Dairy and beef farms keep asking us for a small drinking bowl for stalls and pens, one animal at a time. It should give fresh water when an animal comes to drink. I don't want a bowl that stands full between visits and goes stale, and there's no power out there. It hangs on pipe posts of 33.7 to 60.3 mm outside diameter, or now and then on a flat wall. The supply pipe ends in a G 1/2 male thread to ISO 228-1. It comes from above on some farms and from below on others, at 0.5 to 6 bar. Our fitters carry one spanner, so the connection mustn't turn in the bowl.

It should hold at least 1.75 litres, leave 180 mm clear for the muzzle, and run at least 7 L/min at 2 bar, with some way to trim the flow on the farm. If the animal has to work anything, 30 N must be enough, because calves drink from it too. Cattle rest their heads on things, so allow 300 N anywhere on the rim. They also shove and root, so anything they can move with the nose has to take 100 N down or up. Bowl water must never get back into the line: keep an air gap of at least 20 mm, in the spirit of EN 1717. The farmer should be able to wipe it out without tools.

Keep it within 370 mm out from the post, 260 mm wide and 180 mm high, including anything that swings. It goes out by parcel, so 1.3 kg at most with its fixings. It lives outdoors in sun and muck. We plan 30,000 a year, and it has to cost us less than 10 euros complete. How it's made and who makes it is up to you.

The designer's answer:

**What the animal and the water line ask**

Three loads size the design.

- A 300 N head on the front lip acts 320 mm from the post: 300 × 0.32 = 96 Nm on the mounting.
- A nose pushes or lifts with 100 N.
- The line presses on the valve with up to 6 bar, yet a calf must open it with 30 N.

**Who opens the water, and what the bowl is made of**

| Option | At the brief's limits | Result |
|---|---|---|
| Float valve | A 4.2 mm hole at 6 bar pushes with 8.3 N; a 5:1 lever still needs 170 cm³ of float | Needs a guarded chamber, and the bowl stands full |
| Pin pushed directly | 57 N to open at 6 bar | Too stiff for a calf |
| Nose paddle on a lever | 57 N / 3.7 = 15 N | Chosen |
| Cast iron bowl | 700 cm² at 4.5 mm is 315 cm³: 2.3 kg | Over the mass limit by itself |
| Pressed steel, 1.5 mm | 0.8 kg before bracket, valve and clamps | Too heavy once complete; also welding and galvanising |
| Moulded polypropylene (PP) | The same 315 cm³ weighs 0.28 kg | Chosen |

The cost aim points the same way. One moulding can be bowl, bracket, valve housing and hinge.

**A valve that a calf can open**

The seat seals on a mean diameter of 8 mm. At 6 bar that is 50 mm² × 0.6 N/mm² = 30 N. The spring adds 26.5 N (11 mm of compression at 2.4 N/mm), so the valve shuts firmly at 0.5 bar too. The stem lies 27 mm below the hinge and the middle of the nose pad 99 mm ahead of it, which gives the 3.7:1 ratio. A stroke of 3 mm turns the paddle 6.4° and lowers the pad's middle about 10 mm.

A needle on the stem meters the flow. At full stroke it leaves a ring of about 14 mm². At 2 bar, 14 mm² × 20 m/s × 0.6 is about 10 L/min. The push cap screws along the stem and is jammed by a small screw. With that freed by a 2 mm key, the cap can be turned to change the stroke and the flow.

The paddle only leans on the cap. The valve spring returns it, so it needs no spring of its own.

**Keeping bowl water out of the line**

An outlet down in the bowl would be simpler, but it would lie under water. Instead the water leaves the cartridge through a slot that points down, 30.5 mm above the rim, and falls down a channel behind the paddle. A bare 20 mm would not last: at 6 bar about 17 L/min can run over the rim, which stands some 6 mm deep on 360 mm of open lip, and a lean toward the post lifts the lip, which lies on average some 195 mm ahead of the slot, by 3.4 mm a degree. So the rim lies 10 mm lower than the bare gap asks: 30.5 - 6 - 3.4 = 21.1 mm at 1°. At 2° only 30.5 - 6 - 6.8 = 17.7 mm is left. The gallery behind the slot is open to the air, so the stem needs no sliding seal.

The moulding carries no line pressure; a brass tee takes it. The tee has a G 1/2 port at each end, and a plug closes the unused one. Moving the plug takes a 10 mm hexagon key, which the fitters don't carry, so the works make two versions from the same pieces: plugged below for a pipe from above, and plugged above for a pipe from below. Its hexagon foot sits in a socket in the moulding, which has to take the fitter's torque; what its PP walls bear is still to be worked out.

**A paddle that gives way upward**

Tying the paddle to the stem would let a rooting nose pull on the valve. Free, it swings up 45°, which puts the pad's middle 58 mm above the rim and opens the bowl for wiping.

Then it needs a stop. 100 N upward, by then 148 mm ahead of the hinge, makes 14.8 Nm. The top corner of the paddle's heel lies only 11 mm from the hinge, so a stop there would carry over 1,300 N. Two hooks reach back through the pocket's front wall and catch behind shoulders 50 mm below the hinge. They share 295 N. On 2 × 5.2 × 5.5 mm that is about 5 MPa.

**From the lip to the post**

The lip runs on into two braces, which rise to the back plate and deepen below the deck. Two keels under the deck prop the bowl against the plate's foot. The plate is hollow and ribbed, to save mass and keep its walls even.

A shallow recess centres the post, and two U-bolts pull it in. The rim load acts between the upper U-bolt and the plate's lower edge, 85 mm apart: 96 Nm / 0.085 m = 1,130 N, or 565 N a leg. Each nut clamps with 800 N, so the joint stays closed until creep leaves less than 565 N. The bows are V-shaped, so one size grips the whole range of posts. The same four slots take wall screws.

**Pieces and processes at 30,000 a year**

| Piece | Material | Process and what it asks |
|---|---|---|
| Body | PP, UV-stabilised | Injection moulded; walls mostly 3 to 5 mm, draft mostly 0.75°, slides for plate and hinge bores |
| Paddle | PP, UV-stabilised | Injection moulded; open back, pins for the hinge bore |
| Valve body | Brass CW617N, nickel plated | Hot forged, drilled, tapped; parting through all three arms |
| Cartridge, stem | Brass CW617N | Turned from bar; outlet and spanner flats milled on the cartridge |
| Push cap, lock nut | Brass CW617N | Turned from hexagon bar, tapped through |
| Spring | Stainless steel | Coiled, closed ends |
| U-bolts | Steel 23MnB4, class 8.8, zinc plated | Threads rolled, rod bent, tempered |

Bought: hinge bolt M6 × 80 and its locking nut, M8 nuts, 32 mm washers, M4 regulating screw, plastic plug, O-ring and flat EPDM seals.

**Building it up**

1. Stretch the seat seal over the needle. Put the O-ring and lock nut on the cartridge, then the stem from behind, and the spring, cap and regulating screw from the front.
2. Plug the tee's lower port, or the upper one for a pipe from below, and lower the tee into its socket.
3. Screw the cartridge through the front wall into the tee, turn its outlet down and jam the lock nut. Pressure test.
4. Hold the paddle lifted, pass its hooks over the shoulders and lower it between the cheeks. The hinge bolt then keeps the hooks down.
5. Fit the U-bolts, washers and nuts round the post.

**Checked against the brief**

| Target | Verdict |
|---|---|
| Fresh water, no power | Met on power and fresh inflow, as it runs only while the paddle is pressed; open on stale water, as an animal can leave up to 2 L. Does the buyer want a drain? |
| Posts 33.7 to 60.3 mm, or a wall | Met on size; the nuts travel some 30 mm from the largest post to the smallest, on 50 mm of thread. On a wall the plate bears on its lower corners, some 100 mm below the upper screws, so each of these must hold about 480 N |
| G 1/2 from above or below, one spanner | Hold against turning not shown; reach met, with one version for each, where the spanner can grip the pipe clear of the bowl: 12 mm above the upper port, or some 52 mm below the lower one, which lies between the keels. A hexagon right at the lower port is out of its reach; the buyer must say whether his pipes have one. Changing a bowl over on the farm takes a 10 mm hexagon key |
| 0.5 to 6 bar | To be tested for leaks |
| 1.75 L | Met; 2.0 L to the rim, and 1.91 L even if the whole paddle, 0.09 L, lay under water |
| 180 mm for the muzzle | Met at the rim, 210 mm across and 197 mm front to back; missed from about 20 mm down, where the paddle leaves less than 180 mm front to back. Question to the buyer before release: is that enough, or must the bowl grow toward the front? How far, and what the longer arm asks of lip and braces, is still to be worked out; the model doesn't have it |
| 7 L/min at 2 bar, trimmable | To be tested; 9 to 10 L/min expected |
| 30 N to open | To be tested; 15 N to start and an estimated 25 N for full stroke at the pad's middle, but over 30 N from some 15 mm behind it, so a softer spring has to be worked out |
| 300 N on the rim | To be tested; estimated 20 MPa and 17 mm of sag at the front, for a short load at room temperature. Sun and a long rest lower what PP bears, so lip and braces must be recalculated for both and thickened if they fail |
| 100 N down or up | To be tested; lifting should bend the paddle only from about 140 N |
| 20 mm air gap | To be tested; 30.5 mm drawn, of which about 21 mm should be left when the bowl overflows at 6 bar and leans 1° toward the post. A bowl hung further out of level can lose it: at 2° about 18 mm is left. Either the rim drops another 2.3 mm, or the fitting sheet limits the lean to 1.3°. The gap must be measured with the bowl tilted and overflowing at 6 bar |
| Wiping without tools | Met; the paddle must be held up, as it falls back |
| 370 × 260 × 180 mm | Met; 325 from the post, 231 wide, 160 high with the paddle up |
| 1.3 kg | Met by estimate, about 1.15 kg |
| Outdoors | To be tested; UV-stabilised PP, brass and plated steel |
| Under 10 euros | Not costed; the single large moulding, the paddle without a spring and the standard bought parts serve it, but quotes are needed before release |

Weak spots still open:

- The rim should yield near 370 N. A cow leaning with 1 kN would break that limit.
- PP creeps, so the U-bolt nuts need retightening, and a full spanner torque would bend bow and plate. The fitting sheet must ask for a turn and a half past finger-tight, and tests must set the interval. On a 33.7 mm post the bow may take a slight set.
- The grip is an estimated 40 Nm on a 48.3 mm post, so about 115 N sideways at the front lip turns the bowl. It needs a locking screw into the post, which the model lacks.
- Nothing limits the level but the rim. An animal that holds the paddle down spills water.
- Aiming the outlet can move the cartridge half a turn, 0.5 mm, and the pad about 2 mm. The pad clears the floor by about 7 mm at full stroke, less with hinge play.
- The wall pad that the lock nut holds has parallel faces, without draft, and may drag in the mould.

design.py (build123d, millimetres) builds the pieces and their assembly, and ends with product, the parts list, where each made piece names the folder of its shop programs. Its other words: bodies: what moves as one, the first standing still; joints: a tree, each at 0 in the pose drawn; holds_by: the pair that keeps a setting, or hand, or load; stops: copies that meet at the end of a range; followers: pushed along until they touch; springs: their two ends; order: each copy with the way it comes from, and how far; show: about six seconds of the product at work; stands: false if it is held, hung or bolted down; mounted: what a wall, door or bench holds; carries: the load of its use; yearly: how many are made in a year; spec: the ratings, loads, sizes and flows of such a product; turn: leaves its place by turning.

FILE: design.py
"""Cattle drinking bowl, 2 litre: a nose paddle opens a spring-closed valve."""
from functools import cache
from math import cos, radians, sin, tan

from build123d import *


DRAFT = 0.75
SLOPE = tan(radians(DRAFT))
WALL, RIM_WALL, DECK_T = 4.3, 5, 3.5  # the bowl's wall grows toward the rim
HEIGHT, RIM_Z = 150, 77
PART_Z = 74  # parting line, on the lip

# Bowl, inside: height, rear y, front y, half width, slope of the wall. It holds 2 litres to the rim
BOWL_ROWS = [(WALL, -150, -228, 30, 3), (6.2, -129, -249, 49, 14), (13, -114, -270, 66.5, 29), (23, -107, -289, 82, 47),
             (36, -104, -303.5, 93.5, 62), (52, -103, -312.5, 100.5, 74), (70, -102.2, -317, 103.5, 81)]
BOWL_TOP = (-101.5, -319.5, 105)
BOWL_Y, LIP_R, LIP_H, LIP_EDGE, BOWL_EDGE = -214, 115.5, 5, 2, 3

# Braces: the lip runs on to the back plate, rising above the deck and deepening below it
BRACE_H, BRACE_X, BRACE_T, BRACE_FLARE, BRACE_BLEND, FOOT_EDGE = 50, 72, 5.3, 17, 120, 1.2
BRACE_TOP = [(-16, 115, 0), (-25, 101, 12), (-105, 98, 270), (-202, RIM_Z - 0.6, 0)]
BRACE_STEP = 0.2  # the step that the parting line leaves
SKIRT_T, SKIRT_END = 3.6, -162  # the hollow under the deck
BRACE_FOOT = [(-17, 42, 0), (-23, 61, 10), (-125, RIM_Z - LIP_H, 200), (-340, RIM_Z - LIP_H, 0)]

# Back plate
PLATE_W, PLATE_D, PLATE_R = 146, 20, 19
PLATE_WALL, CORNER_GROOVE, CORNER_DEPTH = 3.2, 4, 2.2  # hollow behind
PLATE_FOOT = [(PLATE_W / 2, 26, 5), (54, 18, 14), (38, 26, 10), (34, 35, 4)]
POST_D, RECESS_D = 48.3, 4.5  # the recess seats on a 1 1/2 inch pipe to EN 10255; larger posts bear on the ribs under its edges
BOLT_X, BOLT_ZS = 53.5, (40, 120)
SLOT_X, SLOT_W, SLOT_H = BOLT_X + 0.3, 9, 15  # the U-bolts' legs bear on the slots' inner sides
RIB_T, RIB_X, RIB_ZS = 3.1, 14, (43.5, 51, 64, 74.5, 84.5, 120)  # ribs and bolt bosses behind the plate
SPINE_D = 31  # between the keels the plate is deeper, where the post pushes
WINDOW_W, WINDOW_H, WINDOW_Z = 36, 38, 121

# Valve pocket and cheeks, at the parting line
TOWER_Z = HEIGHT - 0.5
TOWER_X, TOWER_FRONT, TOWER_WALL, TOWER_FLARE = 33.5, -83, 4.2, 3.5
POCKET_REAR, POCKET_R, POCKET_DRAFT = -20.6, 6, 0.55
FLOOR_Z, FLOOR_WALL = 100, 4.5  # the pocket's floor, and its side walls there
SOCKET_AF, SOCKET_T, SOCKET_H = 27.6, 3.2, 18  # a hexagon socket in the floor keys the tee against the pipe
KEEL_T, KEEL_FOOT = 4.1, [(-15, 35.2, 0), (-33, 35.2, 5), (-115, 2, 100), (-185, 2, 0)]  # a pipe from underneath passes between the keels
BULGE_Y, BULGE_R, BULGE_H = -51, 10, 1.6
CHEEK_X, CHEEK_REAR, CHEEK_FRONT, CHEEK_R, CHEEK_EDGE = 36.3, -75.5, -102.5, 9, 1.8
SKIN, CORE_REAR, BOSS_WALL = 2.9, -78.3, 2.6  # the cheeks are cored out from below, up to a solid hinge boss
DRAIN_R, DRAIN_X, DRAIN_Z = 5, 25.5, 112  # cores out the foot of each bulge and drains the floor
PANEL_H, PANEL = 1.4, [(-77.5, RIM_Z - 1, 0), (-82.5, 134, 1.5), (-96.5, 134, 1.5), (-98, RIM_Z - 1, 0)]  # raised on each cheek
CHANNEL_X = 26.5
CHUTE = [(TOWER_FRONT + (HEIGHT + 10 - PART_Z) * SLOPE, HEIGHT + 10, 0), (TOWER_FRONT - 2 * SLOPE, PART_Z - 2, 20),
         (-97, 40, 60), (-101, 11, 14), (-150, 8.5, 0)]
MARK_D, MARK_H = 5, 0.3  # ejector marks
MARKS = [(31.7, BULGE_Y, TOWER_Z), (30.3, -80.5, TOWER_Z), (45, -33, RIM_Z), (78, -123, RIM_Z)]
HINGE_Y, HINGE_Z, HINGE_D, HINGE_L, HINGE_BORE = -94, 142.5, 6, 80, 6.3
HINGE_THREAD = 18  # the paddle turns on the plain shank
SEAT_X, SEAT_BORE = 34.8, 12  # seats of the hinge bolt's head and nut

# Paddle: y, z and radius of the corners of its face and of its open back. A shove past full stroke lays its pad on the floor
HEEL_Y, PADDLE_TOP = -87, 151
# It gives way to a rooting nose and lifts over the rim for cleaning, until its two hooks catch behind two shoulders; from there it falls back
LIFT, STOP_X, STOP_Y, STOP_Z, STOP_WALL = -45, 15, -89.5, 95, 3.6
HOOK_X, HOOK_T, HOOK_ROOT = 22.3, 6.2, 5  # a hook's place, its thickness at the top of the draft, and the radius of its throat
HOOK_TIP, HOOK_CREST, HOOK_CATCH, HOOK_LAND = 12.5, (10, 24), 5.5, 3.5  # its head, behind and above the shoulder's rear edge
PASS_W, PASS_REAR, PASS_TOP, PASS_R = 7, -58.5, 131, 1  # the hooks pass through the pocket's front wall and floor
GUSSET_X, GUSSET_T, GUSSET_TOP = 15.5, 2.5, [(TOWER_FRONT, HEIGHT, 0), (-70, 138, 20), (-58, FLOOR_Z, 0)]  # they brace the wall between the passes
PADDLE_FACE = [(-75, PADDLE_TOP, 0), (-102, PADDLE_TOP, 13), (-134, 33, 62), (-240, 32.5, 0)]
PADDLE_BACK = [(-75, 156, 0), (-92.5, 133.5, 10), (-96.5, 100, 25), (-111.5, 68, 60), (-124, 24, 50), (-240, 25.5, 0)]  # between the cheeks
PADDLE_W, PAD_Y, PAD_R, PAD_BLEND, PADDLE_EDGE = 50.6, -193, 35, 30, 4  # the shank is a little narrow, to clear the drafted channel
PADDLE_WALL, PADDLE_COVE = 3.5, 1.5
HEEL_W, NECK_Y = 55, -106  # widths are those at the foot of the draft
PADDLE_RIB_X, PADDLE_RIB = 11, [(-80, 4.9), (-110, 4.9), (-135, 6.1), (-230, 6.5)]  # y and width at the top of the draft
RIB_BACK = [(-75, 150, 0), (-87.5, 141, 0), (-95.5, 100, 25), (-107, 74, 30), (-109.5, 19, 47), (-200, 24, 100), (-240, 26.5, 0)]
BEARING_Y, BEARING_Z = HINGE_Y - 4.7, HINGE_Z - 6  # between rib and side the heel is a sleeve, whose thick rear bears on the bolt
ANVIL_W, ANVIL_H, ANVIL_FRONT = 2 * PADDLE_RIB_X, 7, -112  # the pad that pushes the valve is a bridge from rib to rib

# Valve: its z runs forward along the stem from the inner face of the pocket's front wall
LEVER = 27  # hinge to stem; the outlet lies 30 above the rim: an air gap of 20, and 10 for overflow and lean
VALVE_Z = HINGE_Z - LEVER
STROKE = 3
PORT_WALL, PORT_PAD, PORT_HOLE = 5.2, 30, 21.3  # the wall has parallel faces where it is clamped
PORT_Y = TOWER_FRONT + PORT_WALL + (FLOOR_Z - 1 - PART_Z) * SLOPE
G_HALF, G_PITCH, G_DRILL, G_EDGE = 20.955, 1.814, 19, 0.3  # G 1/2 to ISO 228-1
G_DEPTH = 18.5  # 14 of full thread to ISO 1179-1, and the tap's lead
TEE_D, ARM_D, TEE_TOP, TEE_FOOT, TEE_BACK, TEE_BLEND = 26, 24, 22, 35, 28, 3  # below its upper port
TEE_AF, TEE_HEX, TEE_EDGE = 27, 16, 2  # the hexagon in the socket
PORT_THREAD, PORT_PITCH, PORT_TAP, PORT_DEPTH, PORT_D, PORT_LEAD = 18, 1, 8.5, 10, 16, 30
# The cartridge is an adjustable stud: screwed in until its outlet points down, then jammed by the nut, whose sleeve bears on the tee
LOCK_D, LOCK_AF, LOCK_T, LOCK_EDGE = 21, 24, 4, 0.5
CART_REAR, CART_FRONT, CART_SHANK, CART_NOSE, CART_EDGE, CART_THREAD = -18, 22.8, 15.9, 16, 0.4, (-7, 9.5)
CART_AF, CART_FLATS = 14, 6  # a hexagon for a socket spanner, which passes over the cap
CART_RING, CART_RING_Z, CART_ROOT, CART_GROOVE = (13, 1.5), -13.5, 13.5, 2
SEAT_D, SEAT_H, THROAT_D, CHAMBER_D, CHAMBER_Z = 8.5, 1.5, 7.5, 10, -10
GALLERY_D, GALLERY_Z = 12.5, (3, 15)  # breaks the jet and leads the water round the spring
OUTLET_W, OUTLET_Y = 5, -3.5  # a wide slot, which the water leaves at 3 m/s
SEAL_BORE, SEAL_D, SEAL_T, SEAL_SQUEEZE = 5, 11, 2, 0.25  # a flat washer, held between the stem's head and its needle
HEAD_D, HEAD_H = 11.6, 2
NEEDLE_D, NEEDLE_LAND, NEEDLE_ANGLE = 7.3, 0.8, 17  # meters the flow by the stroke: 9 L/min at 2 bar
STEM_D, STEM_PITCH, STEM_THREAD, STEM_TIP = 4, 0.7, 12, 21
CAP_Z, CAP_D, CAP_AF, CAP_FLANGE, CAP_EDGE, CAP_CROWN, CROWN_D = 15, 9.92, 12, 1.5, 0.4, 0.6, 11
CAP_HEAD = CART_FRONT + STROKE
CAP_TIP = CAP_HEAD + CAP_FLANGE + CAP_CROWN
SPIGOT_D, SPIGOT_L = 6.6, 3
# The regulating screw jams the cap on the stem, and so sets the stroke: with the cap a turn in, 11 L/min at 6 bar; two turns out, 6 L/min at 0.5 bar
SCREW_L, SCREW_KEY = 5, 2
SPRING_D, SPRING_WIRE, SPRING_COILS, SPRING_FREE = 9.2, 1.1, 10, 36
GASKET_D, GASKET_T, GASKET_SQUEEZE = (21, 26), 2, 0.4
PLUG_L, PLUG_HEAD, PLUG_KEY, PLUG_SOCKET = 14, 4, 10, 7.5
PIPE_FROM_BELOW = False  # True draws the second version, with the upper port plugged instead of the lower

ROD_D = 25.4 * 9 / 32  # inch wire at the pitch diameter of a rolled M8
ROD_THREAD, ROD_THREAD_L, ROD_EDGE = 8, 50, 0.8
ROD_OUT, ROD_BOW, ROD_BEND = 18.5, 53, 20  # tips and corners, from the plate's front face
ROD_VEE, ROD_SEAT = 30, 18  # a V: the slots hold the legs apart, so that its flanks pull on the post like a strap
WASHER_BORE, WASHER_D, WASHER_T = 8.4, 32, 1.5

UP = Plane.XY.offset(PART_Z)
DOWN = Plane((0, 0, PART_Z), x_dir=(-1, 0, 0), z_dir=(0, 0, -1))
REAR = Plane((0, -PLATE_D, 0), x_dir=(-1, 0, 0), z_dir=(0, 1, 0))
VALVE = Plane((0, PORT_Y, VALVE_Z), x_dir=(1, 0, 0), z_dir=(0, -1, 0))
PADDLE_BASE = Plane.XY.offset(15)
RUN = Pos(0, 0, -TEE_BACK) * Rot(90, 0, 0)  # the tee's upright run, z toward the lower port
BASE = (Align.CENTER, Align.CENTER, Align.MIN)


def outline(corners):
    """A face through corners (u, v, radius)."""
    with BuildSketch() as sketch:
        with BuildLine():
            FilletPolyline([c[:2] for c in corners], radius=[c[2] for c in corners], close=True)
        make_face()
    return sketch.face()


def symmetric(half):
    """The outline of those corners and their mirror images."""
    return outline([*half, *[(-u, v, r) for u, v, r in half[::-1]]])


def disc(radius, u=0, v=0):
    return Pos(u, v) * Face(Wire.make_circle(radius))


def drafted(face, height, plane, angle=DRAFT):
    """The face extruded from the plane, narrowing by the draft."""
    with BuildPart() as part:
        extrude(face, height, dir=(0, 0, 1))
        draft(part.faces().sort_by(Axis.Z)[1:-1], Plane.XY, angle)
    return plane * part.solid()


def across(corners):
    """A side view (y, z, radius), extruded along x."""
    return Solid.extrude(Plane.YZ.offset(-2 * LIP_R) * outline(corners), (4 * LIP_R, 0, 0))


def under(curve):
    """All that lies under a side view's curve."""
    return across([*curve, (curve[-1][0], -40, 0), (curve[0][0], -40, 0)])


def beside(corners, gap):
    """Corners of the curve that runs at that distance to the left of the given one."""
    ways = [(Vector(b[:2]) - Vector(a[:2])).normalized() for a, b in zip(corners, corners[1:])]
    moved = []
    for (u, v, r), a, b in zip(corners, [ways[0], *ways], [*ways, ways[-1]]):
        shift = (a + b) * (gap / (1 + a.dot(b)))
        moved.append((u - shift.Y, v + shift.X, r and r - gap * (1 if a.cross(b).Z > 0 else -1)))
    return moved


def plate_front(z):
    return -PLATE_D - (HEIGHT - PART_Z - abs(z - PART_Z)) * SLOPE


def behind_plate():
    """All that lies behind the plate's front face."""
    return across([*[(plate_front(z), z, 0) for z in (-60, PART_Z, 220)], (60, 220, 0), (60, -60, 0)])


@cache
def bowl(share=0):
    """The room in the bowl; grown by that share of its wall, its outside."""
    walls = [share * (WALL + (RIM_WALL - WALL) * (row[0] - WALL) / (BOWL_ROWS[-1][0] - WALL)) for row in BOWL_ROWS]
    rows = [(z - wall * cos(radians(s)), rear, front, half, wall * sin(radians(s))) for (z, rear, front, half, s), wall in zip(BOWL_ROWS, walls)]
    rows.append((RIM_Z - walls[-1] / 2 + 1, *BOWL_TOP, walls[-1]))
    with BuildPart() as part:
        for z, rear, front, half, more in rows:
            with BuildSketch(Plane((0, (rear + front) / 2, z), x_dir=(0, 1, 0), z_dir=(0, 0, 1))):
                Ellipse((rear - front) / 2 + more, half + more)
        loft()
    return part.part


def deck_plan(inset=0, rear=-PLATE_D + 1):
    flare, r, x = radians(BRACE_FLARE), LIP_R - inset, BRACE_X - inset
    touch = (r * cos(flare), BOWL_Y + r * sin(flare))
    with BuildSketch() as sketch:
        with BuildLine():
            FilletPolyline((x, rear), (x, touch[1] + (touch[0] - x) / tan(flare)), touch, radius=BRACE_BLEND + inset)
            mirror(about=Plane.YZ)
            ThreePointArc(touch, (0, BOWL_Y - r), (-touch[0], touch[1]))
            Line((x, rear), (-x, rear))
        make_face()
    return sketch.face()


def rim_edges(part, side):
    """The long edges of the top (1) or the foot (-1) of a wall that stands on the parting line."""
    long = [e for e in part.edges() if e.bounding_box().size.Y > 0.1]
    return [e for e in long if min(side * (v.Z - PART_Z) for v in e.vertices()) > 1]


def cheek_cores():
    """The hollows in both cheeks: up to the hinge boss, and on to the top behind it."""
    inner, outer = CHANNEL_X + SKIN - (HEIGHT - PART_Z) * SLOPE, CHEEK_X - SKIN
    boss, foot = HINGE_BORE / 2 + BOSS_WALL, Plane.XY.offset(PART_Z - 1)
    with BuildPart() as part:
        for front, top in ((CHEEK_FRONT + SKIN, HINGE_Z - boss), (HINGE_Y + boss, TOWER_Z - SKIN)):
            add(drafted(outline([(inner, CORE_REAR, 2), (outer, CORE_REAR, 2), (outer, front, 0), (inner, front, 0)]), top - foot.origin.Z, foot))
        mirror(about=Plane.YZ)
    return part.solids()


def keels():
    """Two webs under the deck, which prop the bowl against the plate's foot, and the spine between them."""
    x = CHEEK_X - SKIN
    out, front = PART_Z * SLOPE, KEEL_FOOT[-1][0]
    with BuildPart() as part:
        add(drafted(symmetric([(x + KEEL_T, 1.5 - PLATE_D, 0), (x + KEEL_T, front, 0)]), PART_Z, DOWN))
        add(under(KEEL_FOOT), mode=Mode.SUBTRACT)
        add(drafted(symmetric([(x + out, out - SPINE_D, 0), (x + out, front - 5, 0)]), RIM_Z - DECK_T, Plane.XY), mode=Mode.SUBTRACT)
    return part.part


def dish():
    """Bowl and deck with their lip, the braces above and the skirt below."""
    hollow = deck_plan(SKIRT_T - BRACE_H * SLOPE, 0).split(Plane.XZ.offset(-SKIRT_END), Keep.BOTTOM)
    with BuildPart() as skirt:
        add(drafted(deck_plan(), BRACE_H, DOWN))
        add(under(BRACE_FOOT), mode=Mode.SUBTRACT)
        fillet(rim_edges(skirt, -1), FOOT_EDGE)
        add(drafted(hollow, BRACE_H, Plane.XY.offset(RIM_Z - DECK_T - BRACE_H)), mode=Mode.SUBTRACT)
    with BuildPart() as braces:
        add(drafted(deck_plan(BRACE_STEP), BRACE_H, UP))
        add(under(BRACE_TOP), mode=Mode.INTERSECT)
        split(bisect_by=Plane.YZ)
        add(drafted(deck_plan(BRACE_T - BRACE_H * SLOPE, 0), BRACE_H, DOWN.offset(1 - BRACE_H)), mode=Mode.SUBTRACT)
        fillet(rim_edges(braces, 1), LIP_EDGE)
        mirror(about=Plane.YZ)
    with BuildPart() as part:
        add(drafted(deck_plan(), RIM_Z - PART_Z, UP))
        fillet(rim_edges(part, 1), LIP_EDGE)
        add([skirt.part, keels(), bowl(1), channel(SKIN, PART_Z + 1)])
        add(bowl(), mode=Mode.SUBTRACT)
        fillet(part.faces().sort_by(Axis.Z)[-1].inner_wires()[0].edges(), BOWL_EDGE)
        add(braces.part)
    return part.part


def shoulders(inset=0):
    """The paddle's stop, in both rear corners of the channel; set in by the skin, their hollows."""
    out, outer = STOP_Z * SLOPE - inset, 2 * CHEEK_X
    plan = outline([(STOP_X - out, STOP_Y - out, 0), (outer, STOP_Y - out, 0), (outer, 0, 0), (STOP_X - out, 0, 0)])
    with BuildPart() as part:
        add(drafted(plan, STOP_Z - inset, Plane.XY))
        mirror(about=Plane.YZ)
    return part.solids()


def stop_y(z):
    """The drafted rear face of a shoulder's front wall, on which the hook lands."""
    return STOP_Y + STOP_WALL + (z - STOP_Z) * SLOPE


def hook_passes():
    """The ways for the hooks, cored from below through shoulders, front wall and floor."""
    foot = PART_Z - 1
    half = PASS_W / 2 + (PASS_TOP - foot) * SLOPE
    with BuildPart() as part:
        with Locations((HOOK_X, 0, 0), (-HOOK_X, 0, 0)):
            add(drafted(symmetric([(half, stop_y(foot), 0), (half, PASS_REAR, 0)]), PASS_TOP - foot, Plane.XY.offset(foot)))
        fillet([e for e in part.edges() if e.center().Z > PART_Z], PASS_R)
    return part.solids()


def channel(grow=0, top=HEIGHT + 5):
    """The room between the cheeks, which runs down into the bowl as a chute."""
    side = beside(CHUTE, grow)
    x = CHANNEL_X + grow + (top - HEIGHT) * SLOPE
    with BuildPart() as part:
        add(across([*side, (side[-1][0], side[0][1], 0)]))
        add(drafted(symmetric([(x, -60, 0), (x, -160, 0)]), top, DOWN.offset(PART_Z - top)), mode=Mode.INTERSECT)
        add(shoulders(grow), mode=Mode.SUBTRACT)
    return part.part


def hexagon_face(af, corner):
    """A hexagon with rounded corners, its flats toward x."""
    with BuildSketch() as sketch:
        RegularPolygon(af / 2, 6, major_radius=False, rotation=30)
        fillet(sketch.vertices(), corner)
    return sketch.face()


def pocket():
    """The room for the valve above the floor, and the socket; the tee's arm rests on a rib while the cartridge is screwed in."""
    top, tee = HEIGHT + 5, PORT_Y + TEE_BACK
    out = (top - FLOOR_Z) * tan(radians(POCKET_DRAFT))
    x = TOWER_X - (FLOOR_Z - PART_Z) * SLOPE - FLOOR_WALL + out
    socket = hexagon_face(SOCKET_AF + 2 * SOCKET_H * SLOPE, 1)
    half = GUSSET_T / 2 + (HEIGHT - FLOOR_Z) * SLOPE
    gusset = drafted(symmetric([(half, TOWER_FRONT, 0), (half, tee, 0)]), HEIGHT - FLOOR_Z, Plane.XY.offset(FLOOR_Z))
    with BuildPart() as part:
        add(drafted(symmetric([(x, POCKET_REAR, POCKET_R), (x, PORT_Y - 0.05 - out, POCKET_R)]), top - FLOOR_Z, DOWN.offset(PART_Z - top), POCKET_DRAFT))
        add(drafted(Pos(0, tee) * socket, SOCKET_H + 2, DOWN.offset(PART_Z - FLOOR_Z - 1)))  # out through the foot of the socket's walls
        with Locations((0, PORT_Y, FLOOR_Z)):
            Box(RIB_T, TEE_BACK / 2, VALVE_Z - ARM_D / 2 - 0.2 - FLOOR_Z, align=BASE, mode=Mode.SUBTRACT)
        with Locations((GUSSET_X, 0, 0), (-GUSSET_X, 0, 0)):
            add(gusset & under(GUSSET_TOP), mode=Mode.SUBTRACT)
    return part.part


def under_pocket():
    """The room under the floor, round the socket and the two webs that carry it."""
    out, tee = (PART_Z + 10) * SLOPE, PORT_Y + TEE_BACK
    x, front = TOWER_X - TOWER_WALL + out, TOWER_FRONT + TOWER_WALL - out
    foot, ceiling = Plane.XY.offset(-10), DOWN.offset(PART_Z - FLOOR_Z)
    with BuildSketch() as cradle:
        with Locations((0, tee)):
            add(hexagon_face(SOCKET_AF + 2 * SOCKET_T + 0.6, SOCKET_T))
            with Locations([(s * (SOCKET_AF + SOCKET_T + 0.6) / 2, 0) for s in (1, -1)]):
                Rectangle(SOCKET_T, 2.3 * TEE_BACK)
    with BuildPart() as part:
        add(drafted(symmetric([(x, out - SPINE_D - 0.1, 0), (x, front, POCKET_R + out)]), FLOOR_Z - DECK_T + 10, foot))
        add([drafted(disc(DRAIN_R + out, s * DRAIN_X, BULGE_Y), DRAIN_Z + 10, foot) for s in (1, -1)])
        add(drafted(cradle.face(), SOCKET_H, ceiling), mode=Mode.SUBTRACT)
    return part.part

def tower():
    """Valve pocket and cheeks, above the deck."""
    rear = plate_front(PART_Z)
    with BuildSketch() as plan:
        add(symmetric([(TOWER_X + TOWER_FLARE + 1, rear + 2.7, 0), (TOWER_X + TOWER_FLARE + 1, rear + 0.6, 0), (TOWER_X, rear - 0.6, TOWER_FLARE), (TOWER_X, TOWER_FRONT - 2, 0)]))
        with Locations([(s * (TOWER_X + BULGE_H - BULGE_R), BULGE_Y) for s in (1, -1)]):
            Circle(BULGE_R)
    with BuildPart() as cheeks:
        add(drafted(symmetric([(CHEEK_X, CHEEK_REAR, 2), (CHEEK_X, CHEEK_FRONT, 0)]), TOWER_Z - PART_Z, UP))
        fillet(cheeks.faces().sort_by(Axis.Z)[-1].edges().sort_by(Axis.Y)[0], CHEEK_R)
        add(channel(), mode=Mode.SUBTRACT)
        fillet([e for e in cheeks.edges() if e.center().Y < CHEEK_FRONT + 4 and e.center().Z > RIM_Z and e.bounding_box().size.X < 2], CHEEK_EDGE)
    with BuildPart() as part:
        add(drafted(plan.face(), TOWER_Z - PART_Z, UP))
        add(cheeks.part)
        add(drafted(symmetric([(CHEEK_X + PANEL_H, CHEEK_REAR, 0), (CHEEK_X + PANEL_H, CHEEK_FRONT, 0)]), TOWER_Z - PART_Z, UP) & across(PANEL))
    return part.part

def slots():
    """The four fixing slots and the window, which a slide forms from behind."""
    grow = 2 * PLATE_D * SLOPE
    with BuildSketch() as sketch:
        with Locations([(s * SLOT_X, z) for s in (1, -1) for z in BOLT_ZS]):
            SlotOverall(SLOT_H + grow, SLOT_W + grow, rotation=90)
        with Locations((0, WINDOW_Z)):
            SlotOverall(WINDOW_H + grow, WINDOW_W + grow, rotation=90)
    return [drafted(f, PLATE_D + 4, Plane.XZ.offset(-1)) for f in sketch.faces()]


def corner_cores():
    """Shallow flutes behind the plate, where the pocket's side walls meet it."""
    with BuildPart() as part:
        with Locations([(s * (TOWER_X - TOWER_WALL / 2 - 1), PLATE_WALL - PLATE_D + CORNER_GROOVE - CORNER_DEPTH, PART_Z - 5) for s in (1, -1)]):
            Cylinder(CORNER_GROOVE, HEIGHT - PART_Z + 2 * CORNER_GROOVE, align=BASE)
    return part.solids()


def plate_outline():
    return symmetric([(PLATE_W / 2, HEIGHT, PLATE_R), *PLATE_FOOT])


def plate_cells():
    """The hollows behind the plate, between its border, ribs and bolt bosses."""
    with BuildSketch() as cells:
        add(plate_outline())
        offset(amount=-PLATE_WALL)
        with Locations([(0, z) for z in RIB_ZS]):
            Rectangle(PLATE_W, RIB_T, mode=Mode.SUBTRACT)
        with Locations((0, WINDOW_Z)):
            SlotOverall(WINDOW_H + 2 * RIB_T, WINDOW_W + 2 * RIB_T, rotation=90, mode=Mode.SUBTRACT)
        with Locations((RIB_X, PART_Z), (-RIB_X, PART_Z)):
            Rectangle(RIB_T, 2 * HEIGHT, mode=Mode.SUBTRACT)
        with Locations([(s * SLOT_X, z) for s in (1, -1) for z in BOLT_ZS]):
            SlotOverall(SLOT_H + 2 * RIB_T + 1, SLOT_W + 2 * RIB_T + 1, rotation=90, mode=Mode.SUBTRACT)
    with BuildPart() as part:
        Box(PLATE_W, 2 * (PLATE_D - PLATE_WALL), HEIGHT, align=BASE)
        add(corner_cores())
        for x, top in ((CHEEK_X - SKIN, RIM_Z - DECK_T), (TOWER_X - TOWER_WALL, FLOOR_Z - DECK_T)):
            add(drafted(symmetric([(x + 0.4, top + 0.4, 0), (x + 0.4, 0, 0)]), SPINE_D - PLATE_WALL - 0.5, Plane.XZ))
        add(Part([drafted(f, SPINE_D, Plane.XZ) for f in cells.faces()]), mode=Mode.INTERSECT)
    return part.solids()


def plate():
    with BuildPart() as part:
        add(drafted(plate_outline(), PLATE_D + 2, REAR.offset(-2)))
        add(behind_plate(), mode=Mode.INTERSECT)
        with Locations((0, POST_D / 2 - RECESS_D, 0)):
            Cylinder(POST_D / 2, 2 * HEIGHT + 2, rotation=(0, 0, -90), mode=Mode.SUBTRACT)
    return part.part


def valve_hole():
    """The hole for the lock nut's sleeve, formed through the window by a tapered pin."""
    length = 3 - PLATE_D - TOWER_FRONT
    return drafted(disc(PORT_HOLE / 2 + length * SLOPE, 0, VALVE_Z), length, Plane.XZ.offset(PLATE_D - 2))


def hinge_pin(side, start, depth, d=HINGE_BORE):
    """A tapered core pin on the hinge's axis, from x = start inward."""
    plane = Plane((side * start, HINGE_Y, HINGE_Z), z_dir=(-side, 0, 0))
    return drafted(disc(d / 2 + depth * SLOPE), depth, plane)


def cheek_pin(side):
    """The hinge bore in a cheek, with the seat for head or nut."""
    return hinge_pin(side, SEAT_X + 2, SEAT_X + 3 - CHANNEL_X) + hinge_pin(side, SEAT_X + 2, 2, SEAT_BORE)


@cache
def make_body():
    with BuildPart() as body:
        add([dish(), tower(), plate()])
        add([channel(), pocket(), under_pocket()], mode=Mode.SUBTRACT)
        with BuildSketch(VALVE):
            with Locations((0, FLOOR_Z - 1 - VALVE_Z)):
                Rectangle(PORT_PAD, VALVE_Z + PORT_PAD / 2 - FLOOR_Z + 1, align=(Align.CENTER, Align.MIN))
        extrude(amount=PORT_WALL)
        add([*cheek_cores(), *hook_passes(), *plate_cells()], mode=Mode.SUBTRACT)
        add([*slots(), valve_hole(), cheek_pin(1), cheek_pin(-1)], mode=Mode.SUBTRACT)
        with Locations([(s * x, y, z - MARK_H) for x, y, z in MARKS for s in (1, -1)]):
            Cylinder(MARK_D / 2, 1, align=BASE, mode=Mode.SUBTRACT)
    return body.part


def heel_y(z):
    """The paddle's drafted rear face."""
    return HEEL_Y + (HINGE_Z - z) * SLOPE


def paddle_plan(inset=0):
    with BuildSketch() as sketch:
        add(symmetric([(HEEL_W / 2 - inset, heel_y(PADDLE_BASE.origin.Z) - inset, 0), (PADDLE_W / 2 - inset, NECK_Y, 100 + inset), (PADDLE_W / 2 - inset, PAD_Y, 0)]))
        with Locations((0, PAD_Y)):
            Circle(PAD_R - inset)
        fillet(sketch.vertices().filter_by_position(Axis.Y, PAD_Y + 5, PAD_Y + PAD_R), PAD_BLEND + inset)
    return sketch.face()


def paddle_block(inset=0, edge=PADDLE_EDGE):
    """All that lies under the paddle's face; set in by the wall, its hollow."""
    with BuildPart() as part:
        add(drafted(paddle_plan(inset), HEIGHT, PADDLE_BASE))
        add(under(beside(PADDLE_FACE, inset)), mode=Mode.INTERSECT)
        fillet([e for e in part.edges() if e.bounding_box().min.Z > PADDLE_BASE.origin.Z + 1 and e.center().Y < HEEL_Y - 1], edge)
    return part.part


def paddle_pin(side):
    return hinge_pin(side, CHANNEL_X, CHANNEL_X - PADDLE_RIB_X + 3)


def hook_corner(back, up, radius):
    """A corner of the hook at rest, which the lift brings so far behind and above the shoulder's rear edge."""
    arm = Vector(stop_y(STOP_Z + up) + back - HINGE_Y, STOP_Z + up - HINGE_Z).rotate(Axis.Z, -LIFT)
    return HINGE_Y + arm.X, HINGE_Z + arm.Y, radius


# The hook's upper and lower edges, both from its tip to the shank
HOOK_TOP = [hook_corner(HOOK_TIP, 0, 0), hook_corner(*HOOK_CREST, 7), (-85.5, 118, 7), (HEEL_Y, HINGE_Z, 0)]
HOOK_FOOT = [hook_corner(HOOK_LAND, -HOOK_CATCH, 2), hook_corner(0, -HOOK_CATCH, 0), hook_corner(0, HOOK_ROOT + 1, HOOK_ROOT),
             (-74, 97.5, 22), (-97.5, 98, 12), (-106, 80, 0)]


def hooks():
    """Two webs along the paddle's sides, which reach back into the pocket."""
    plan = symmetric([(HOOK_T / 2, PAD_Y, 0), (HOOK_T / 2, POCKET_REAR, 0)])
    with BuildPart() as part:
        with Locations((HOOK_X, 0, 0), (-HOOK_X, 0, 0)):
            add(drafted(plan, PADDLE_TOP / 2, DOWN.offset(PART_Z - PADDLE_TOP)))
        add(across([*HOOK_TOP[::-1], *HOOK_FOOT, (PAD_Y, HOOK_FOOT[-1][1], 0), (NECK_Y, HEIGHT + 10, 0)]), mode=Mode.INTERSECT)
        add(paddle_block() + under([(HEEL_Y - 1, HEIGHT, 0), (0, HEIGHT, 0)]), mode=Mode.INTERSECT)
    return part.solids()


@cache
def make_paddle():
    top = DOWN.offset(PART_Z - PADDLE_TOP)
    touch = VALVE.from_local_coords((0, 0, CAP_TIP))
    anvil = symmetric([(ANVIL_W / 2, touch.Y + (PADDLE_TOP - touch.Z) * SLOPE, 0), (ANVIL_W / 2, ANVIL_FRONT, 0)])
    with BuildPart() as ribs:
        with Locations((PADDLE_RIB_X, 0, 0), (-PADDLE_RIB_X, 0, 0)):
            add(drafted(symmetric([(w / 2, y, 0) for y, w in PADDLE_RIB]), PADDLE_TOP - 10, top))
        add(under(RIB_BACK), mode=Mode.SUBTRACT)
        add(drafted(anvil, PADDLE_TOP - touch.Z + ANVIL_H, top))
        add(paddle_block(), mode=Mode.INTERSECT)
    with BuildPart() as bearings:
        add(drafted(outline([(PADDLE_RIB_X, BEARING_Y, 0), (HEEL_W, BEARING_Y, 0), (HEEL_W, HEEL_Y, 0), (PADDLE_RIB_X, HEEL_Y, 0)]), PADDLE_TOP - BEARING_Z, top))
        mirror(about=Plane.YZ)
    with BuildPart() as paddle:
        add(paddle_block())
        add([paddle_block(PADDLE_WALL, PADDLE_COVE) - bearings.part, under(PADDLE_BACK)], mode=Mode.SUBTRACT)
        add([ribs.part, *hooks()])
        add([paddle_pin(1), paddle_pin(-1)], mode=Mode.SUBTRACT)
    return paddle.part


def turned(points):
    """A half section (diameter, z), revolved about z."""
    with BuildPart() as part:
        with BuildSketch(Plane.XZ):
            Polygon([(d / 2, z) for d, z in points], align=None)
        revolve(axis=Axis.Z)
    return part.part


def hexagon(af, z0, z1, edge):
    """Hexagon bar with chamfered corners and a flat toward -y."""
    corner = af / cos(radians(30))
    with BuildPart() as part:
        with BuildSketch(Plane.XY.offset(z0)):
            RegularPolygon(af / 2, 6, major_radius=False)
        extrude(amount=z1 - z0)
        add(turned([(0, z0), (corner - 2 * edge, z0), (corner + 0.2, z0 + edge + 0.1), (corner + 0.2, z1 - edge - 0.1), (corner - 2 * edge, z1), (0, z1)]), mode=Mode.INTERSECT)
    return part.part


def tee_forging(stock=0):
    """The tee's outside: an upright run with a hexagon at its foot, and a side arm, which is a little thinner."""
    foot = TEE_FOOT + stock
    with BuildPart() as key:
        extrude(hexagon_face(TEE_AF, TEE_EDGE), foot)
        add(turned([(0, TEE_HEX), (TEE_D - 1, TEE_HEX), (TEE_D + 7, TEE_HEX + 4), (TEE_D + 7, foot + 1), (0, foot + 1)]), mode=Mode.INTERSECT)
    with BuildPart() as part:
        with Locations(RUN * Pos(0, 0, -TEE_TOP - stock)):
            Cylinder(TEE_D / 2, TEE_TOP + stock + foot, rotation=(0, 0, -90), align=BASE)
        with Locations((0, 0, -TEE_BACK)):
            Cylinder(ARM_D / 2, TEE_BACK + stock, align=BASE)
        fillet([e for e in part.edges() if e.geom_type not in (GeomType.LINE, GeomType.CIRCLE)], TEE_BLEND)
        add(RUN * key.part)
    return part.part


PORT_CORE = PORT_THREAD - PORT_PITCH
PORT_BORE_Z = -PORT_DEPTH - (PORT_CORE - PORT_D) / 2 / tan(radians(PORT_LEAD))


def make_valve_body():
    mouth = [(0, 0), (G_HALF + 2 * G_EDGE, 0), (G_HALF, G_EDGE), (G_HALF, G_DEPTH), (G_DRILL, G_DEPTH)]
    with BuildPart() as tee:
        add(tee_forging())
        add(RUN * turned([*[(d, z - TEE_TOP) for d, z in mouth], *[(d, TEE_FOOT - z) for d, z in mouth[::-1]]]), mode=Mode.SUBTRACT)
        add(turned([(0, 0), (PORT_THREAD, 0), (PORT_THREAD, -PORT_TAP), (PORT_CORE, -PORT_TAP), (PORT_CORE, -PORT_DEPTH),
                    (PORT_D, PORT_BORE_Z), (PORT_D, -TEE_BACK), (0, -TEE_BACK)]), mode=Mode.SUBTRACT)
    return tee.part


LOCK_SLEEVE = [(LOCK_D - LOCK_EDGE, 0), (LOCK_D, LOCK_EDGE / 2), (LOCK_D, PORT_WALL)]


def make_lock_nut():
    with BuildPart() as nut:
        add(hexagon(LOCK_AF, PORT_WALL, PORT_WALL + LOCK_T, LOCK_EDGE))
        add(turned([(0, 0), *LOCK_SLEEVE, (0, PORT_WALL)]))
        Cylinder(PORT_THREAD / 2, PORT_WALL + LOCK_T, align=BASE, mode=Mode.SUBTRACT)
    return nut.part


CART_SEAT = [(SEAT_D, CART_REAR), (CART_SHANK - 2 * CART_EDGE, CART_REAR + SEAT_H), (CART_SHANK, CART_REAR + SEAT_H + CART_EDGE)]
CART_GLAND = [(d, CART_RING_Z + s * CART_GROOVE / 2) for d, s in ((CART_SHANK, -1), (CART_ROOT, -1), (CART_ROOT, 1), (CART_SHANK, 1))]
CART_TAIL = [(CART_SHANK, CART_THREAD[0] - 0.5), (PORT_THREAD, CART_THREAD[0] + 0.5)]
CART_HEAD = [(PORT_THREAD, CART_THREAD[1] - 1), (CART_NOSE, CART_THREAD[1]), (CART_NOSE, CART_FRONT - CART_EDGE), (CART_NOSE - 2 * CART_EDGE, CART_FRONT)]
CART_INSIDE = [(THROAT_D, CART_REAR), (THROAT_D, CHAMBER_Z), (CHAMBER_D, CHAMBER_Z), (CHAMBER_D, GALLERY_Z[0]), *[(GALLERY_D, z) for z in GALLERY_Z],
               (CHAMBER_D, GALLERY_Z[1]), (CHAMBER_D, CART_FRONT - CART_EDGE), (CHAMBER_D + 2 * CART_EDGE, CART_FRONT)]
OUTLET_Z = GALLERY_Z[1] - 0.2 - OUTLET_W / 2


def make_cartridge():
    with BuildPart() as cartridge:
        add(turned([*CART_SEAT, *CART_GLAND, *CART_TAIL, *CART_HEAD, *CART_INSIDE[::-1]]))
        with Locations((0, 0, CART_FRONT - CART_FLATS)), PolarLocations(CART_AF, 6):
            Box(CART_AF, CART_NOSE, CART_FLATS, align=BASE, mode=Mode.SUBTRACT)
        with Locations((0, OUTLET_Y - CART_NOSE / 2, OUTLET_Z)):
            Box(CART_NOSE, CART_NOSE, OUTLET_W, mode=Mode.SUBTRACT)
    return cartridge.part


NEEDLE_Z = CART_REAR + SEAL_SQUEEZE
HEAD_Z = NEEDLE_Z - SEAL_T
NEEDLE_END = NEEDLE_Z + NEEDLE_LAND + (NEEDLE_D - STEM_D) / 2 / tan(radians(NEEDLE_ANGLE))
STEM_OUTSIDE = [(HEAD_D, HEAD_Z - HEAD_H), (HEAD_D, HEAD_Z), (SEAL_BORE, HEAD_Z), (SEAL_BORE, NEEDLE_Z), (NEEDLE_D, NEEDLE_Z), (NEEDLE_D, NEEDLE_Z + NEEDLE_LAND),
                (STEM_D, NEEDLE_END), (STEM_D, STEM_TIP - 0.5), (STEM_D - 1, STEM_TIP)]


def make_stem():
    return turned([(0, HEAD_Z - HEAD_H), *STEM_OUTSIDE, (0, STEM_TIP)])


CAP_REAR = CAP_Z - SPIGOT_L
CAP_OUTSIDE = [(SPIGOT_D, CAP_REAR), (SPIGOT_D, CAP_Z), (CAP_D, CAP_Z), (CAP_D, CAP_HEAD)]
CROWN_R = (CROWN_D ** 2 / 4 + CAP_CROWN ** 2) / (2 * CAP_CROWN)


def make_push_cap():
    with BuildPart() as cap:
        with Locations((0, 0, CAP_TIP - CROWN_R)):
            Sphere(CROWN_R)
        split(bisect_by=Plane.XY.offset(CAP_TIP - CAP_CROWN))
        add([turned([(0, CAP_REAR), *CAP_OUTSIDE, (0, CAP_HEAD)]), hexagon(CAP_AF, CAP_HEAD, CAP_HEAD + CAP_FLANGE, CAP_EDGE)])
        Cylinder(STEM_D / 2, CAP_TIP + 1, align=BASE, mode=Mode.SUBTRACT)
    return cap.part


def make_set_screw():
    with BuildPart() as screw:
        add(turned([(0, 0), (STEM_D, 0), (STEM_D, 0.5 - SCREW_L), (STEM_D - 1, -SCREW_L), (0, -SCREW_L)]))
        with BuildSketch():
            RegularPolygon(SCREW_KEY / 2, 6, major_radius=False)
        extrude(amount=-SCREW_KEY, mode=Mode.SUBTRACT)
    return screw.part


def ring(bore, outside, height):
    return turned([(bore, 0), (outside, 0), (outside, height), (bore, height)])


def make_spring():
    return ring(SPRING_D - 2 * SPRING_WIRE, SPRING_D, CAP_Z - CHAMBER_Z)


def make_u_bolt():
    """Its legs point along -y, and pass the plate's front face at y = 0."""
    with BuildPart() as bolt:
        with BuildLine():
            FilletPolyline((BOLT_X, -ROD_OUT), (BOLT_X, ROD_BOW), (0, ROD_BOW + BOLT_X * tan(radians(ROD_VEE))), (-BOLT_X, ROD_BOW), (-BOLT_X, -ROD_OUT),
                           radius=[ROD_BEND, ROD_SEAT, ROD_BEND])
        with BuildSketch(Plane.XZ.offset(ROD_OUT)):
            with Locations((BOLT_X, 0)):
                Circle(ROD_D / 2)
        sweep()
        with Locations(Plane.XZ.offset(ROD_OUT - ROD_THREAD_L)):
            with Locations((BOLT_X, 0), (-BOLT_X, 0)):
                Cylinder(ROD_THREAD / 2, ROD_THREAD_L, align=BASE)
        chamfer(bolt.edges().group_by(Axis.Y)[0], ROD_EDGE)
    return bolt.part


def make_o_ring(bore, cord):
    with BuildPart() as part:
        Torus((bore + cord) / 2, cord / 2)
    return part.part


def make_nut(d, af, height, collar=0):
    with BuildPart() as nut:
        add(hexagon(af, 0, height, min(af / 14, height / 4)))
        if collar:
            add(turned([(0, height), (af - 0.6, height), (af - 2, height + collar), (0, height + collar)]))
        Cylinder(d / 2, 4 * height, mode=Mode.SUBTRACT)
    return nut.part


def make_bolt(d, length, af, head):
    with BuildPart() as bolt:
        add([hexagon(af, 0, head, af / 14), turned([(0, 0), (d, 0), (d, 0.6 - length), (d - 1.2, -length), (0, -length)])])
    return bolt.part


def make_plug():
    with BuildPart() as plug:
        add(turned([(0, PLUG_HEAD), (GASKET_D[1], PLUG_HEAD), (GASKET_D[1], 0), (G_HALF, 0), (G_HALF, 1 - PLUG_L), (G_HALF - 2, -PLUG_L), (0, -PLUG_L)]))
        with BuildSketch(Plane.XY.offset(PLUG_HEAD)):
            RegularPolygon(PLUG_KEY / 2, 6, major_radius=False)
        extrude(amount=-PLUG_SOCKET, mode=Mode.SUBTRACT)
    return plug.part


def on_valve(z):
    return VALVE.location * Pos(0, 0, z)

def on_plate(z):
    """The plate's drafted front face at that height."""
    return Pos(0, plate_front(z), z) * Rot(-DRAFT if z > PART_Z else DRAFT, 0, 0)


def valve_point(z, y=0):
    return list(VALVE.from_local_coords((0, y, z)))

if __name__ == "__main__":
    legs = [on_plate(z) * Pos(x, 0, 0) * Rot(90, 0, 0) for z in BOLT_ZS for x in (-BOLT_X, BOLT_X)]
    plugged_port = VALVE.location * RUN * (Pos(0, 0, -TEE_TOP) * Rot(180, 0, 0) if PIPE_FROM_BELOW else Pos(0, 0, TEE_FOOT))
    u_bolt, washer, nut = make_u_bolt(), ring(WASHER_BORE, WASHER_D, WASHER_T), make_nut(ROD_THREAD, 13, 6.8)
    assembly = Compound(children=[
        Location() * make_body(),  # Body-1
        Location() * make_paddle(),  # Paddle-1
        Pos(-SEAT_X, HINGE_Y, HINGE_Z) * Rot(0, -90, 0) * Rot(0, 0, 10) * make_bolt(HINGE_D, HINGE_L, 10, 4),  # Hinge bolt-1
        Pos(SEAT_X, HINGE_Y, HINGE_Z) * Rot(0, 90, 0) * make_nut(HINGE_D, 10, 5.2, 1.8),  # Hinge nut-1
        on_valve(0) * make_valve_body(),  # Valve body-1
        plugged_port * ring(*GASKET_D, GASKET_T),  # Plug gasket-1
        plugged_port * Pos(0, 0, GASKET_T - GASKET_SQUEEZE) * make_plug(),  # Plug-1
        on_valve(0) * make_cartridge(),  # Cartridge-1
        on_valve(0) * make_lock_nut(),  # Lock nut-1
        on_valve(CART_RING_Z) * make_o_ring(*CART_RING),  # Cartridge seal-1
        on_valve(0) * make_stem(),  # Stem-1
        on_valve(HEAD_Z) * ring(SEAL_BORE, SEAL_D, SEAL_T),  # Seat seal-1
        on_valve(CHAMBER_Z) * make_spring(),  # Spring-1
        on_valve(0) * make_push_cap(),  # Push cap-1
        on_valve(STEM_TIP + SCREW_L) * make_set_screw(),  # Regulating screw-1
        *[on_plate(z) * u_bolt for z in BOLT_ZS],  # U-bolt
        *[leg * washer for leg in legs],  # Washer
        *[leg * Pos(0, 0, WASHER_T) * Rot(0, 0, 20) * nut for leg in legs],  # Nut
    ])

FORWARD, BACKWARD, UPWARD, DOWNWARD = (list(way) for way in (VALVE.z_dir, -VALVE.z_dir, VALVE.y_dir, -VALVE.y_dir))
PLUG_WAY = UPWARD if PIPE_FROM_BELOW else DOWNWARD
PRESS = 6.4  # the cap's head lands on the cartridge


def thread(male, d, pitch, start, end):
    return {"male": male, "d": d, "pitch": pitch, "from": start, "to": end}


product = {
    "name": "Cattle drinking bowl with nose paddle",
    "yearly": 30000,
    "pieces": {
        "Body": {"folder": "body", "material": "PP", "finish": "#0ba862 plastic"},  # a UV-stabilised impact grade, as is the paddle
        "Paddle": {"folder": "paddle", "material": "PP", "finish": "#353232 plastic"},
        "Valve body": {"folder": "valve_body", "material": "brass CW617N", "finish": "nickel",
                       "threads": [thread(False, PORT_THREAD, PORT_PITCH, [0, 0, 0], [0, 0, -PORT_TAP]),
                                   *[thread(False, G_HALF, G_PITCH, [0, s * end, -TEE_BACK], [0, s * (end - G_DEPTH), -TEE_BACK]) for s, end in ((1, TEE_TOP), (-1, TEE_FOOT))]]},
        "Cartridge": {"folder": "cartridge", "material": "brass CW617N", "finish": "brass",
                      "threads": [thread(True, PORT_THREAD, PORT_PITCH, *[[0, 0, z] for z in CART_THREAD])]},
        "Lock nut": {"folder": "lock_nut", "material": "brass CW617N", "finish": "brass",
                     "threads": [thread(False, PORT_THREAD, PORT_PITCH, [0, 0, 0], [0, 0, PORT_WALL + LOCK_T])]},
        "Stem": {"folder": "stem", "material": "brass CW617N", "finish": "brass",
                 "threads": [thread(True, STEM_D, STEM_PITCH, [0, 0, STEM_TIP], [0, 0, STEM_TIP - STEM_THREAD])]},
        "Push cap": {"folder": "push_cap", "material": "brass CW617N", "finish": "brass",
                     "threads": [thread(False, STEM_D, STEM_PITCH, [0, 0, CAP_REAR], [0, 0, CAP_TIP])]},
        "Spring": {"folder": "spring", "material": "stainless steel 304", "finish": "stainless steel"},
        "U-bolt": {"folder": "u_bolt", "material": "bolt steel 23MnB4", "finish": "zinc steel"},  # class 8.8
        "Hinge bolt": {"bought": "hexagon bolt DIN 931 M6x80, 8.8, zinc plated", "material": "bolt steel 23MnB4", "finish": "zinc steel", "grams": 20,
                       "threads": [thread(True, HINGE_D, 1, [0, 0, -HINGE_L], [0, 0, HINGE_THREAD - HINGE_L])]},
        "Hinge nut": {"bought": "ISO7040 M6", "finish": "zinc steel"},
        "Nut": {"bought": "ISO4032 M8", "finish": "zinc steel"},
        "Regulating screw": {"bought": "ISO4026 M4x5", "material": "stainless steel 304", "finish": "stainless steel"},
        "Washer": {"bought": "wide washer 8.4 x 32 x 1.5, zinc plated", "material": "mild steel S235", "finish": "zinc steel", "grams": 9},
        "Plug": {"bought": "plastic screw plug G1/2 with hexagon socket, PN 10", "material": "acetal (POM)", "finish": "black plastic", "grams": 8,
                 "threads": [thread(True, G_HALF, G_PITCH, [0, 0, 0], [0, 0, -PLUG_L])]},
        "Plug gasket": {"bought": "flat rubber washer 21 x 26 x 2, EPDM 70 Shore A", "material": "rubber EPDM", "finish": "black rubber", "grams": 0.4},
        "Cartridge seal": {"bought": "ORING 13x1.5", "material": "rubber EPDM", "finish": "black rubber"},
        "Seat seal": {"bought": "flat rubber washer 5 x 11 x 2, EPDM 70 Shore A", "material": "rubber EPDM", "finish": "black rubber", "grams": 0.2},
    },
    "bodies": {"bowl": ["Body-1"], "paddle": ["Paddle-1"], "stem": ["Stem-1", "Seat seal-1", "Push cap-1", "Regulating screw-1"]},
    "joints": [
        # The animal's nose is the hand; the valve spring returns the paddle, which leans on the cap by its weight
        {"name": "press", "type": "hinge", "on": "bowl", "moves": "paddle", "at": [0, HINGE_Y, HINGE_Z], "axis": [1, 0, 0], "range": [LIFT, PRESS], "holds_by": "hand"},
        {"name": "valve", "type": "slide", "on": "bowl", "moves": "stem", "at": valve_point(CAP_Z), "axis": BACKWARD, "range": [0, STROKE]},
    ],
    "followers": [{"joint": "valve", "between": ["Push cap-1", "Paddle-1"], "toward": -1}],
    "stops": [{"joint": "valve", "at": 0, "between": ["Seat seal-1", "Cartridge-1"]},
              {"joint": "valve", "at": STROKE, "between": ["Push cap-1", "Cartridge-1"]},
              {"joint": "press", "at": PRESS, "between": ["Paddle-1", "Push cap-1"]},
              {"joint": "press", "at": LIFT, "between": ["Paddle-1", "Body-1"]}],
    "springs": [{"copy": "Spring-1", "from": ["bowl", valve_point(CHAMBER_Z)], "to": ["stem", valve_point(CAP_Z)]}],
    # Threaded pieces are screwed and seals stretched along their ways in
    "order": [
        {"group": "poppet", "steps": [{"put": ["Stem-1"]}, {"put": ["Seat seal-1"], "from": FORWARD, "travel": 45}]},
        {"group": "insert", "steps": [{"put": ["Cartridge-1"]},
                                      {"put": ["Cartridge seal-1"], "from": BACKWARD, "travel": 20},
                                      {"put": ["Lock nut-1"], "from": FORWARD, "travel": 25},
                                      {"put": ["@poppet"], "from": BACKWARD, "travel": 45},
                                      {"put": ["Spring-1"], "from": FORWARD, "travel": 40},
                                      {"put": ["Push cap-1"], "from": FORWARD, "travel": 20},
                                      {"put": ["Regulating screw-1"], "from": FORWARD, "travel": 10}]},
        {"group": "tee", "steps": [{"put": ["Valve body-1"]},
                                   {"put": ["Plug gasket-1"], "from": PLUG_WAY, "travel": 10},
                                   {"put": ["Plug-1"], "from": PLUG_WAY, "travel": 20}]},
        {"put": ["Body-1"]},
        {"put": ["@tee"], "from": UPWARD, "travel": 90},
        {"put": ["@insert"], "from": FORWARD, "travel": 60},  # a 14 socket drives and holds the cartridge, inside the box spanner for the lock nut
        {"put": ["Paddle-1"], "turn": {"at": [0, HINGE_Y, HINGE_Z], "axis": [1, 0, 0], "angle": LIFT + 2},
         "path": [[0, 0, HOOK_CATCH + 2], [0, -40, 0], [0, -50, 50]]},  # its hooks go in over the shoulders, and the bolt keeps them down
        {"put": ["Hinge bolt-1"], "from": [-1, 0, 0], "travel": 90},
        {"put": ["Hinge nut-1"], "from": [1, 0, 0], "travel": 20},  # up to its seat only, so that the paddle stays free
        {"put": ["U-bolt-1", "U-bolt-2"], "from": [0, 1, 0], "travel": 50},
        *[{"put": [f"{piece}-{n}"], "path": [[0, -ROD_OUT - 2, (-1 if n < 3 else 1) * ROD_OUT * SLOPE], [70 * (-1) ** n, 0, 0]]} for piece in ("Washer", "Nut") for n in (1, 2, 3, 4)],
    ],
    "show": [{"move": {"press": PRESS}, "seconds": 1}, {"move": {"press": PRESS}, "seconds": 1}, {"move": {"press": 0}, "seconds": 0.8},
             {"move": {"press": PRESS}, "seconds": 0.6}, {"move": {"press": 0}, "seconds": 0.6},
             {"move": {"press": LIFT}, "seconds": 1.2}, {"move": {"press": 0}, "seconds": 1}],
    "stands": False,
    # The stall's post lies between plate and bows; a turn and a half past finger-tight, each nut clamps it with 800 N
    "mounted": ["Body-1", "U-bolt-1", "U-bolt-2"],
    "carries": [{"on": ["Body-1"], "newtons": 300}],  # an animal's head, anywhere on the rim
    "spec": {
        "size": [230, None, 140], "grams": 1060, "mates": [["Valve body-1", "G1/2"]],
        "work": [{"drive": "press", "by": "hand", "out": "valve", "travel": STROKE, "newtons": 75}],  # spring, friction and 6 bar on the seat
        "loads": [{"in": "Valve body-1", "bar": 6}, {"joint": "press", "newtons": 100},
                  {"on": "Body-1", "newtons": 300, "way": [0, 0, -1], "at": [0, BOWL_Y - LIP_R + 5, RIM_Z]}],
        "flows": [{"of": "water", "bar": 6, "in": valve_point(-TEE_BACK, 3 - TEE_FOOT if PIPE_FROM_BELOW else TEE_TOP - 3), "out": valve_point(OUTLET_Z, 0.8 - CART_NOSE / 2),
                   "open": {"press": PRESS}, "shut": {"press": 0}, "bore": 3.5}],
    },
}
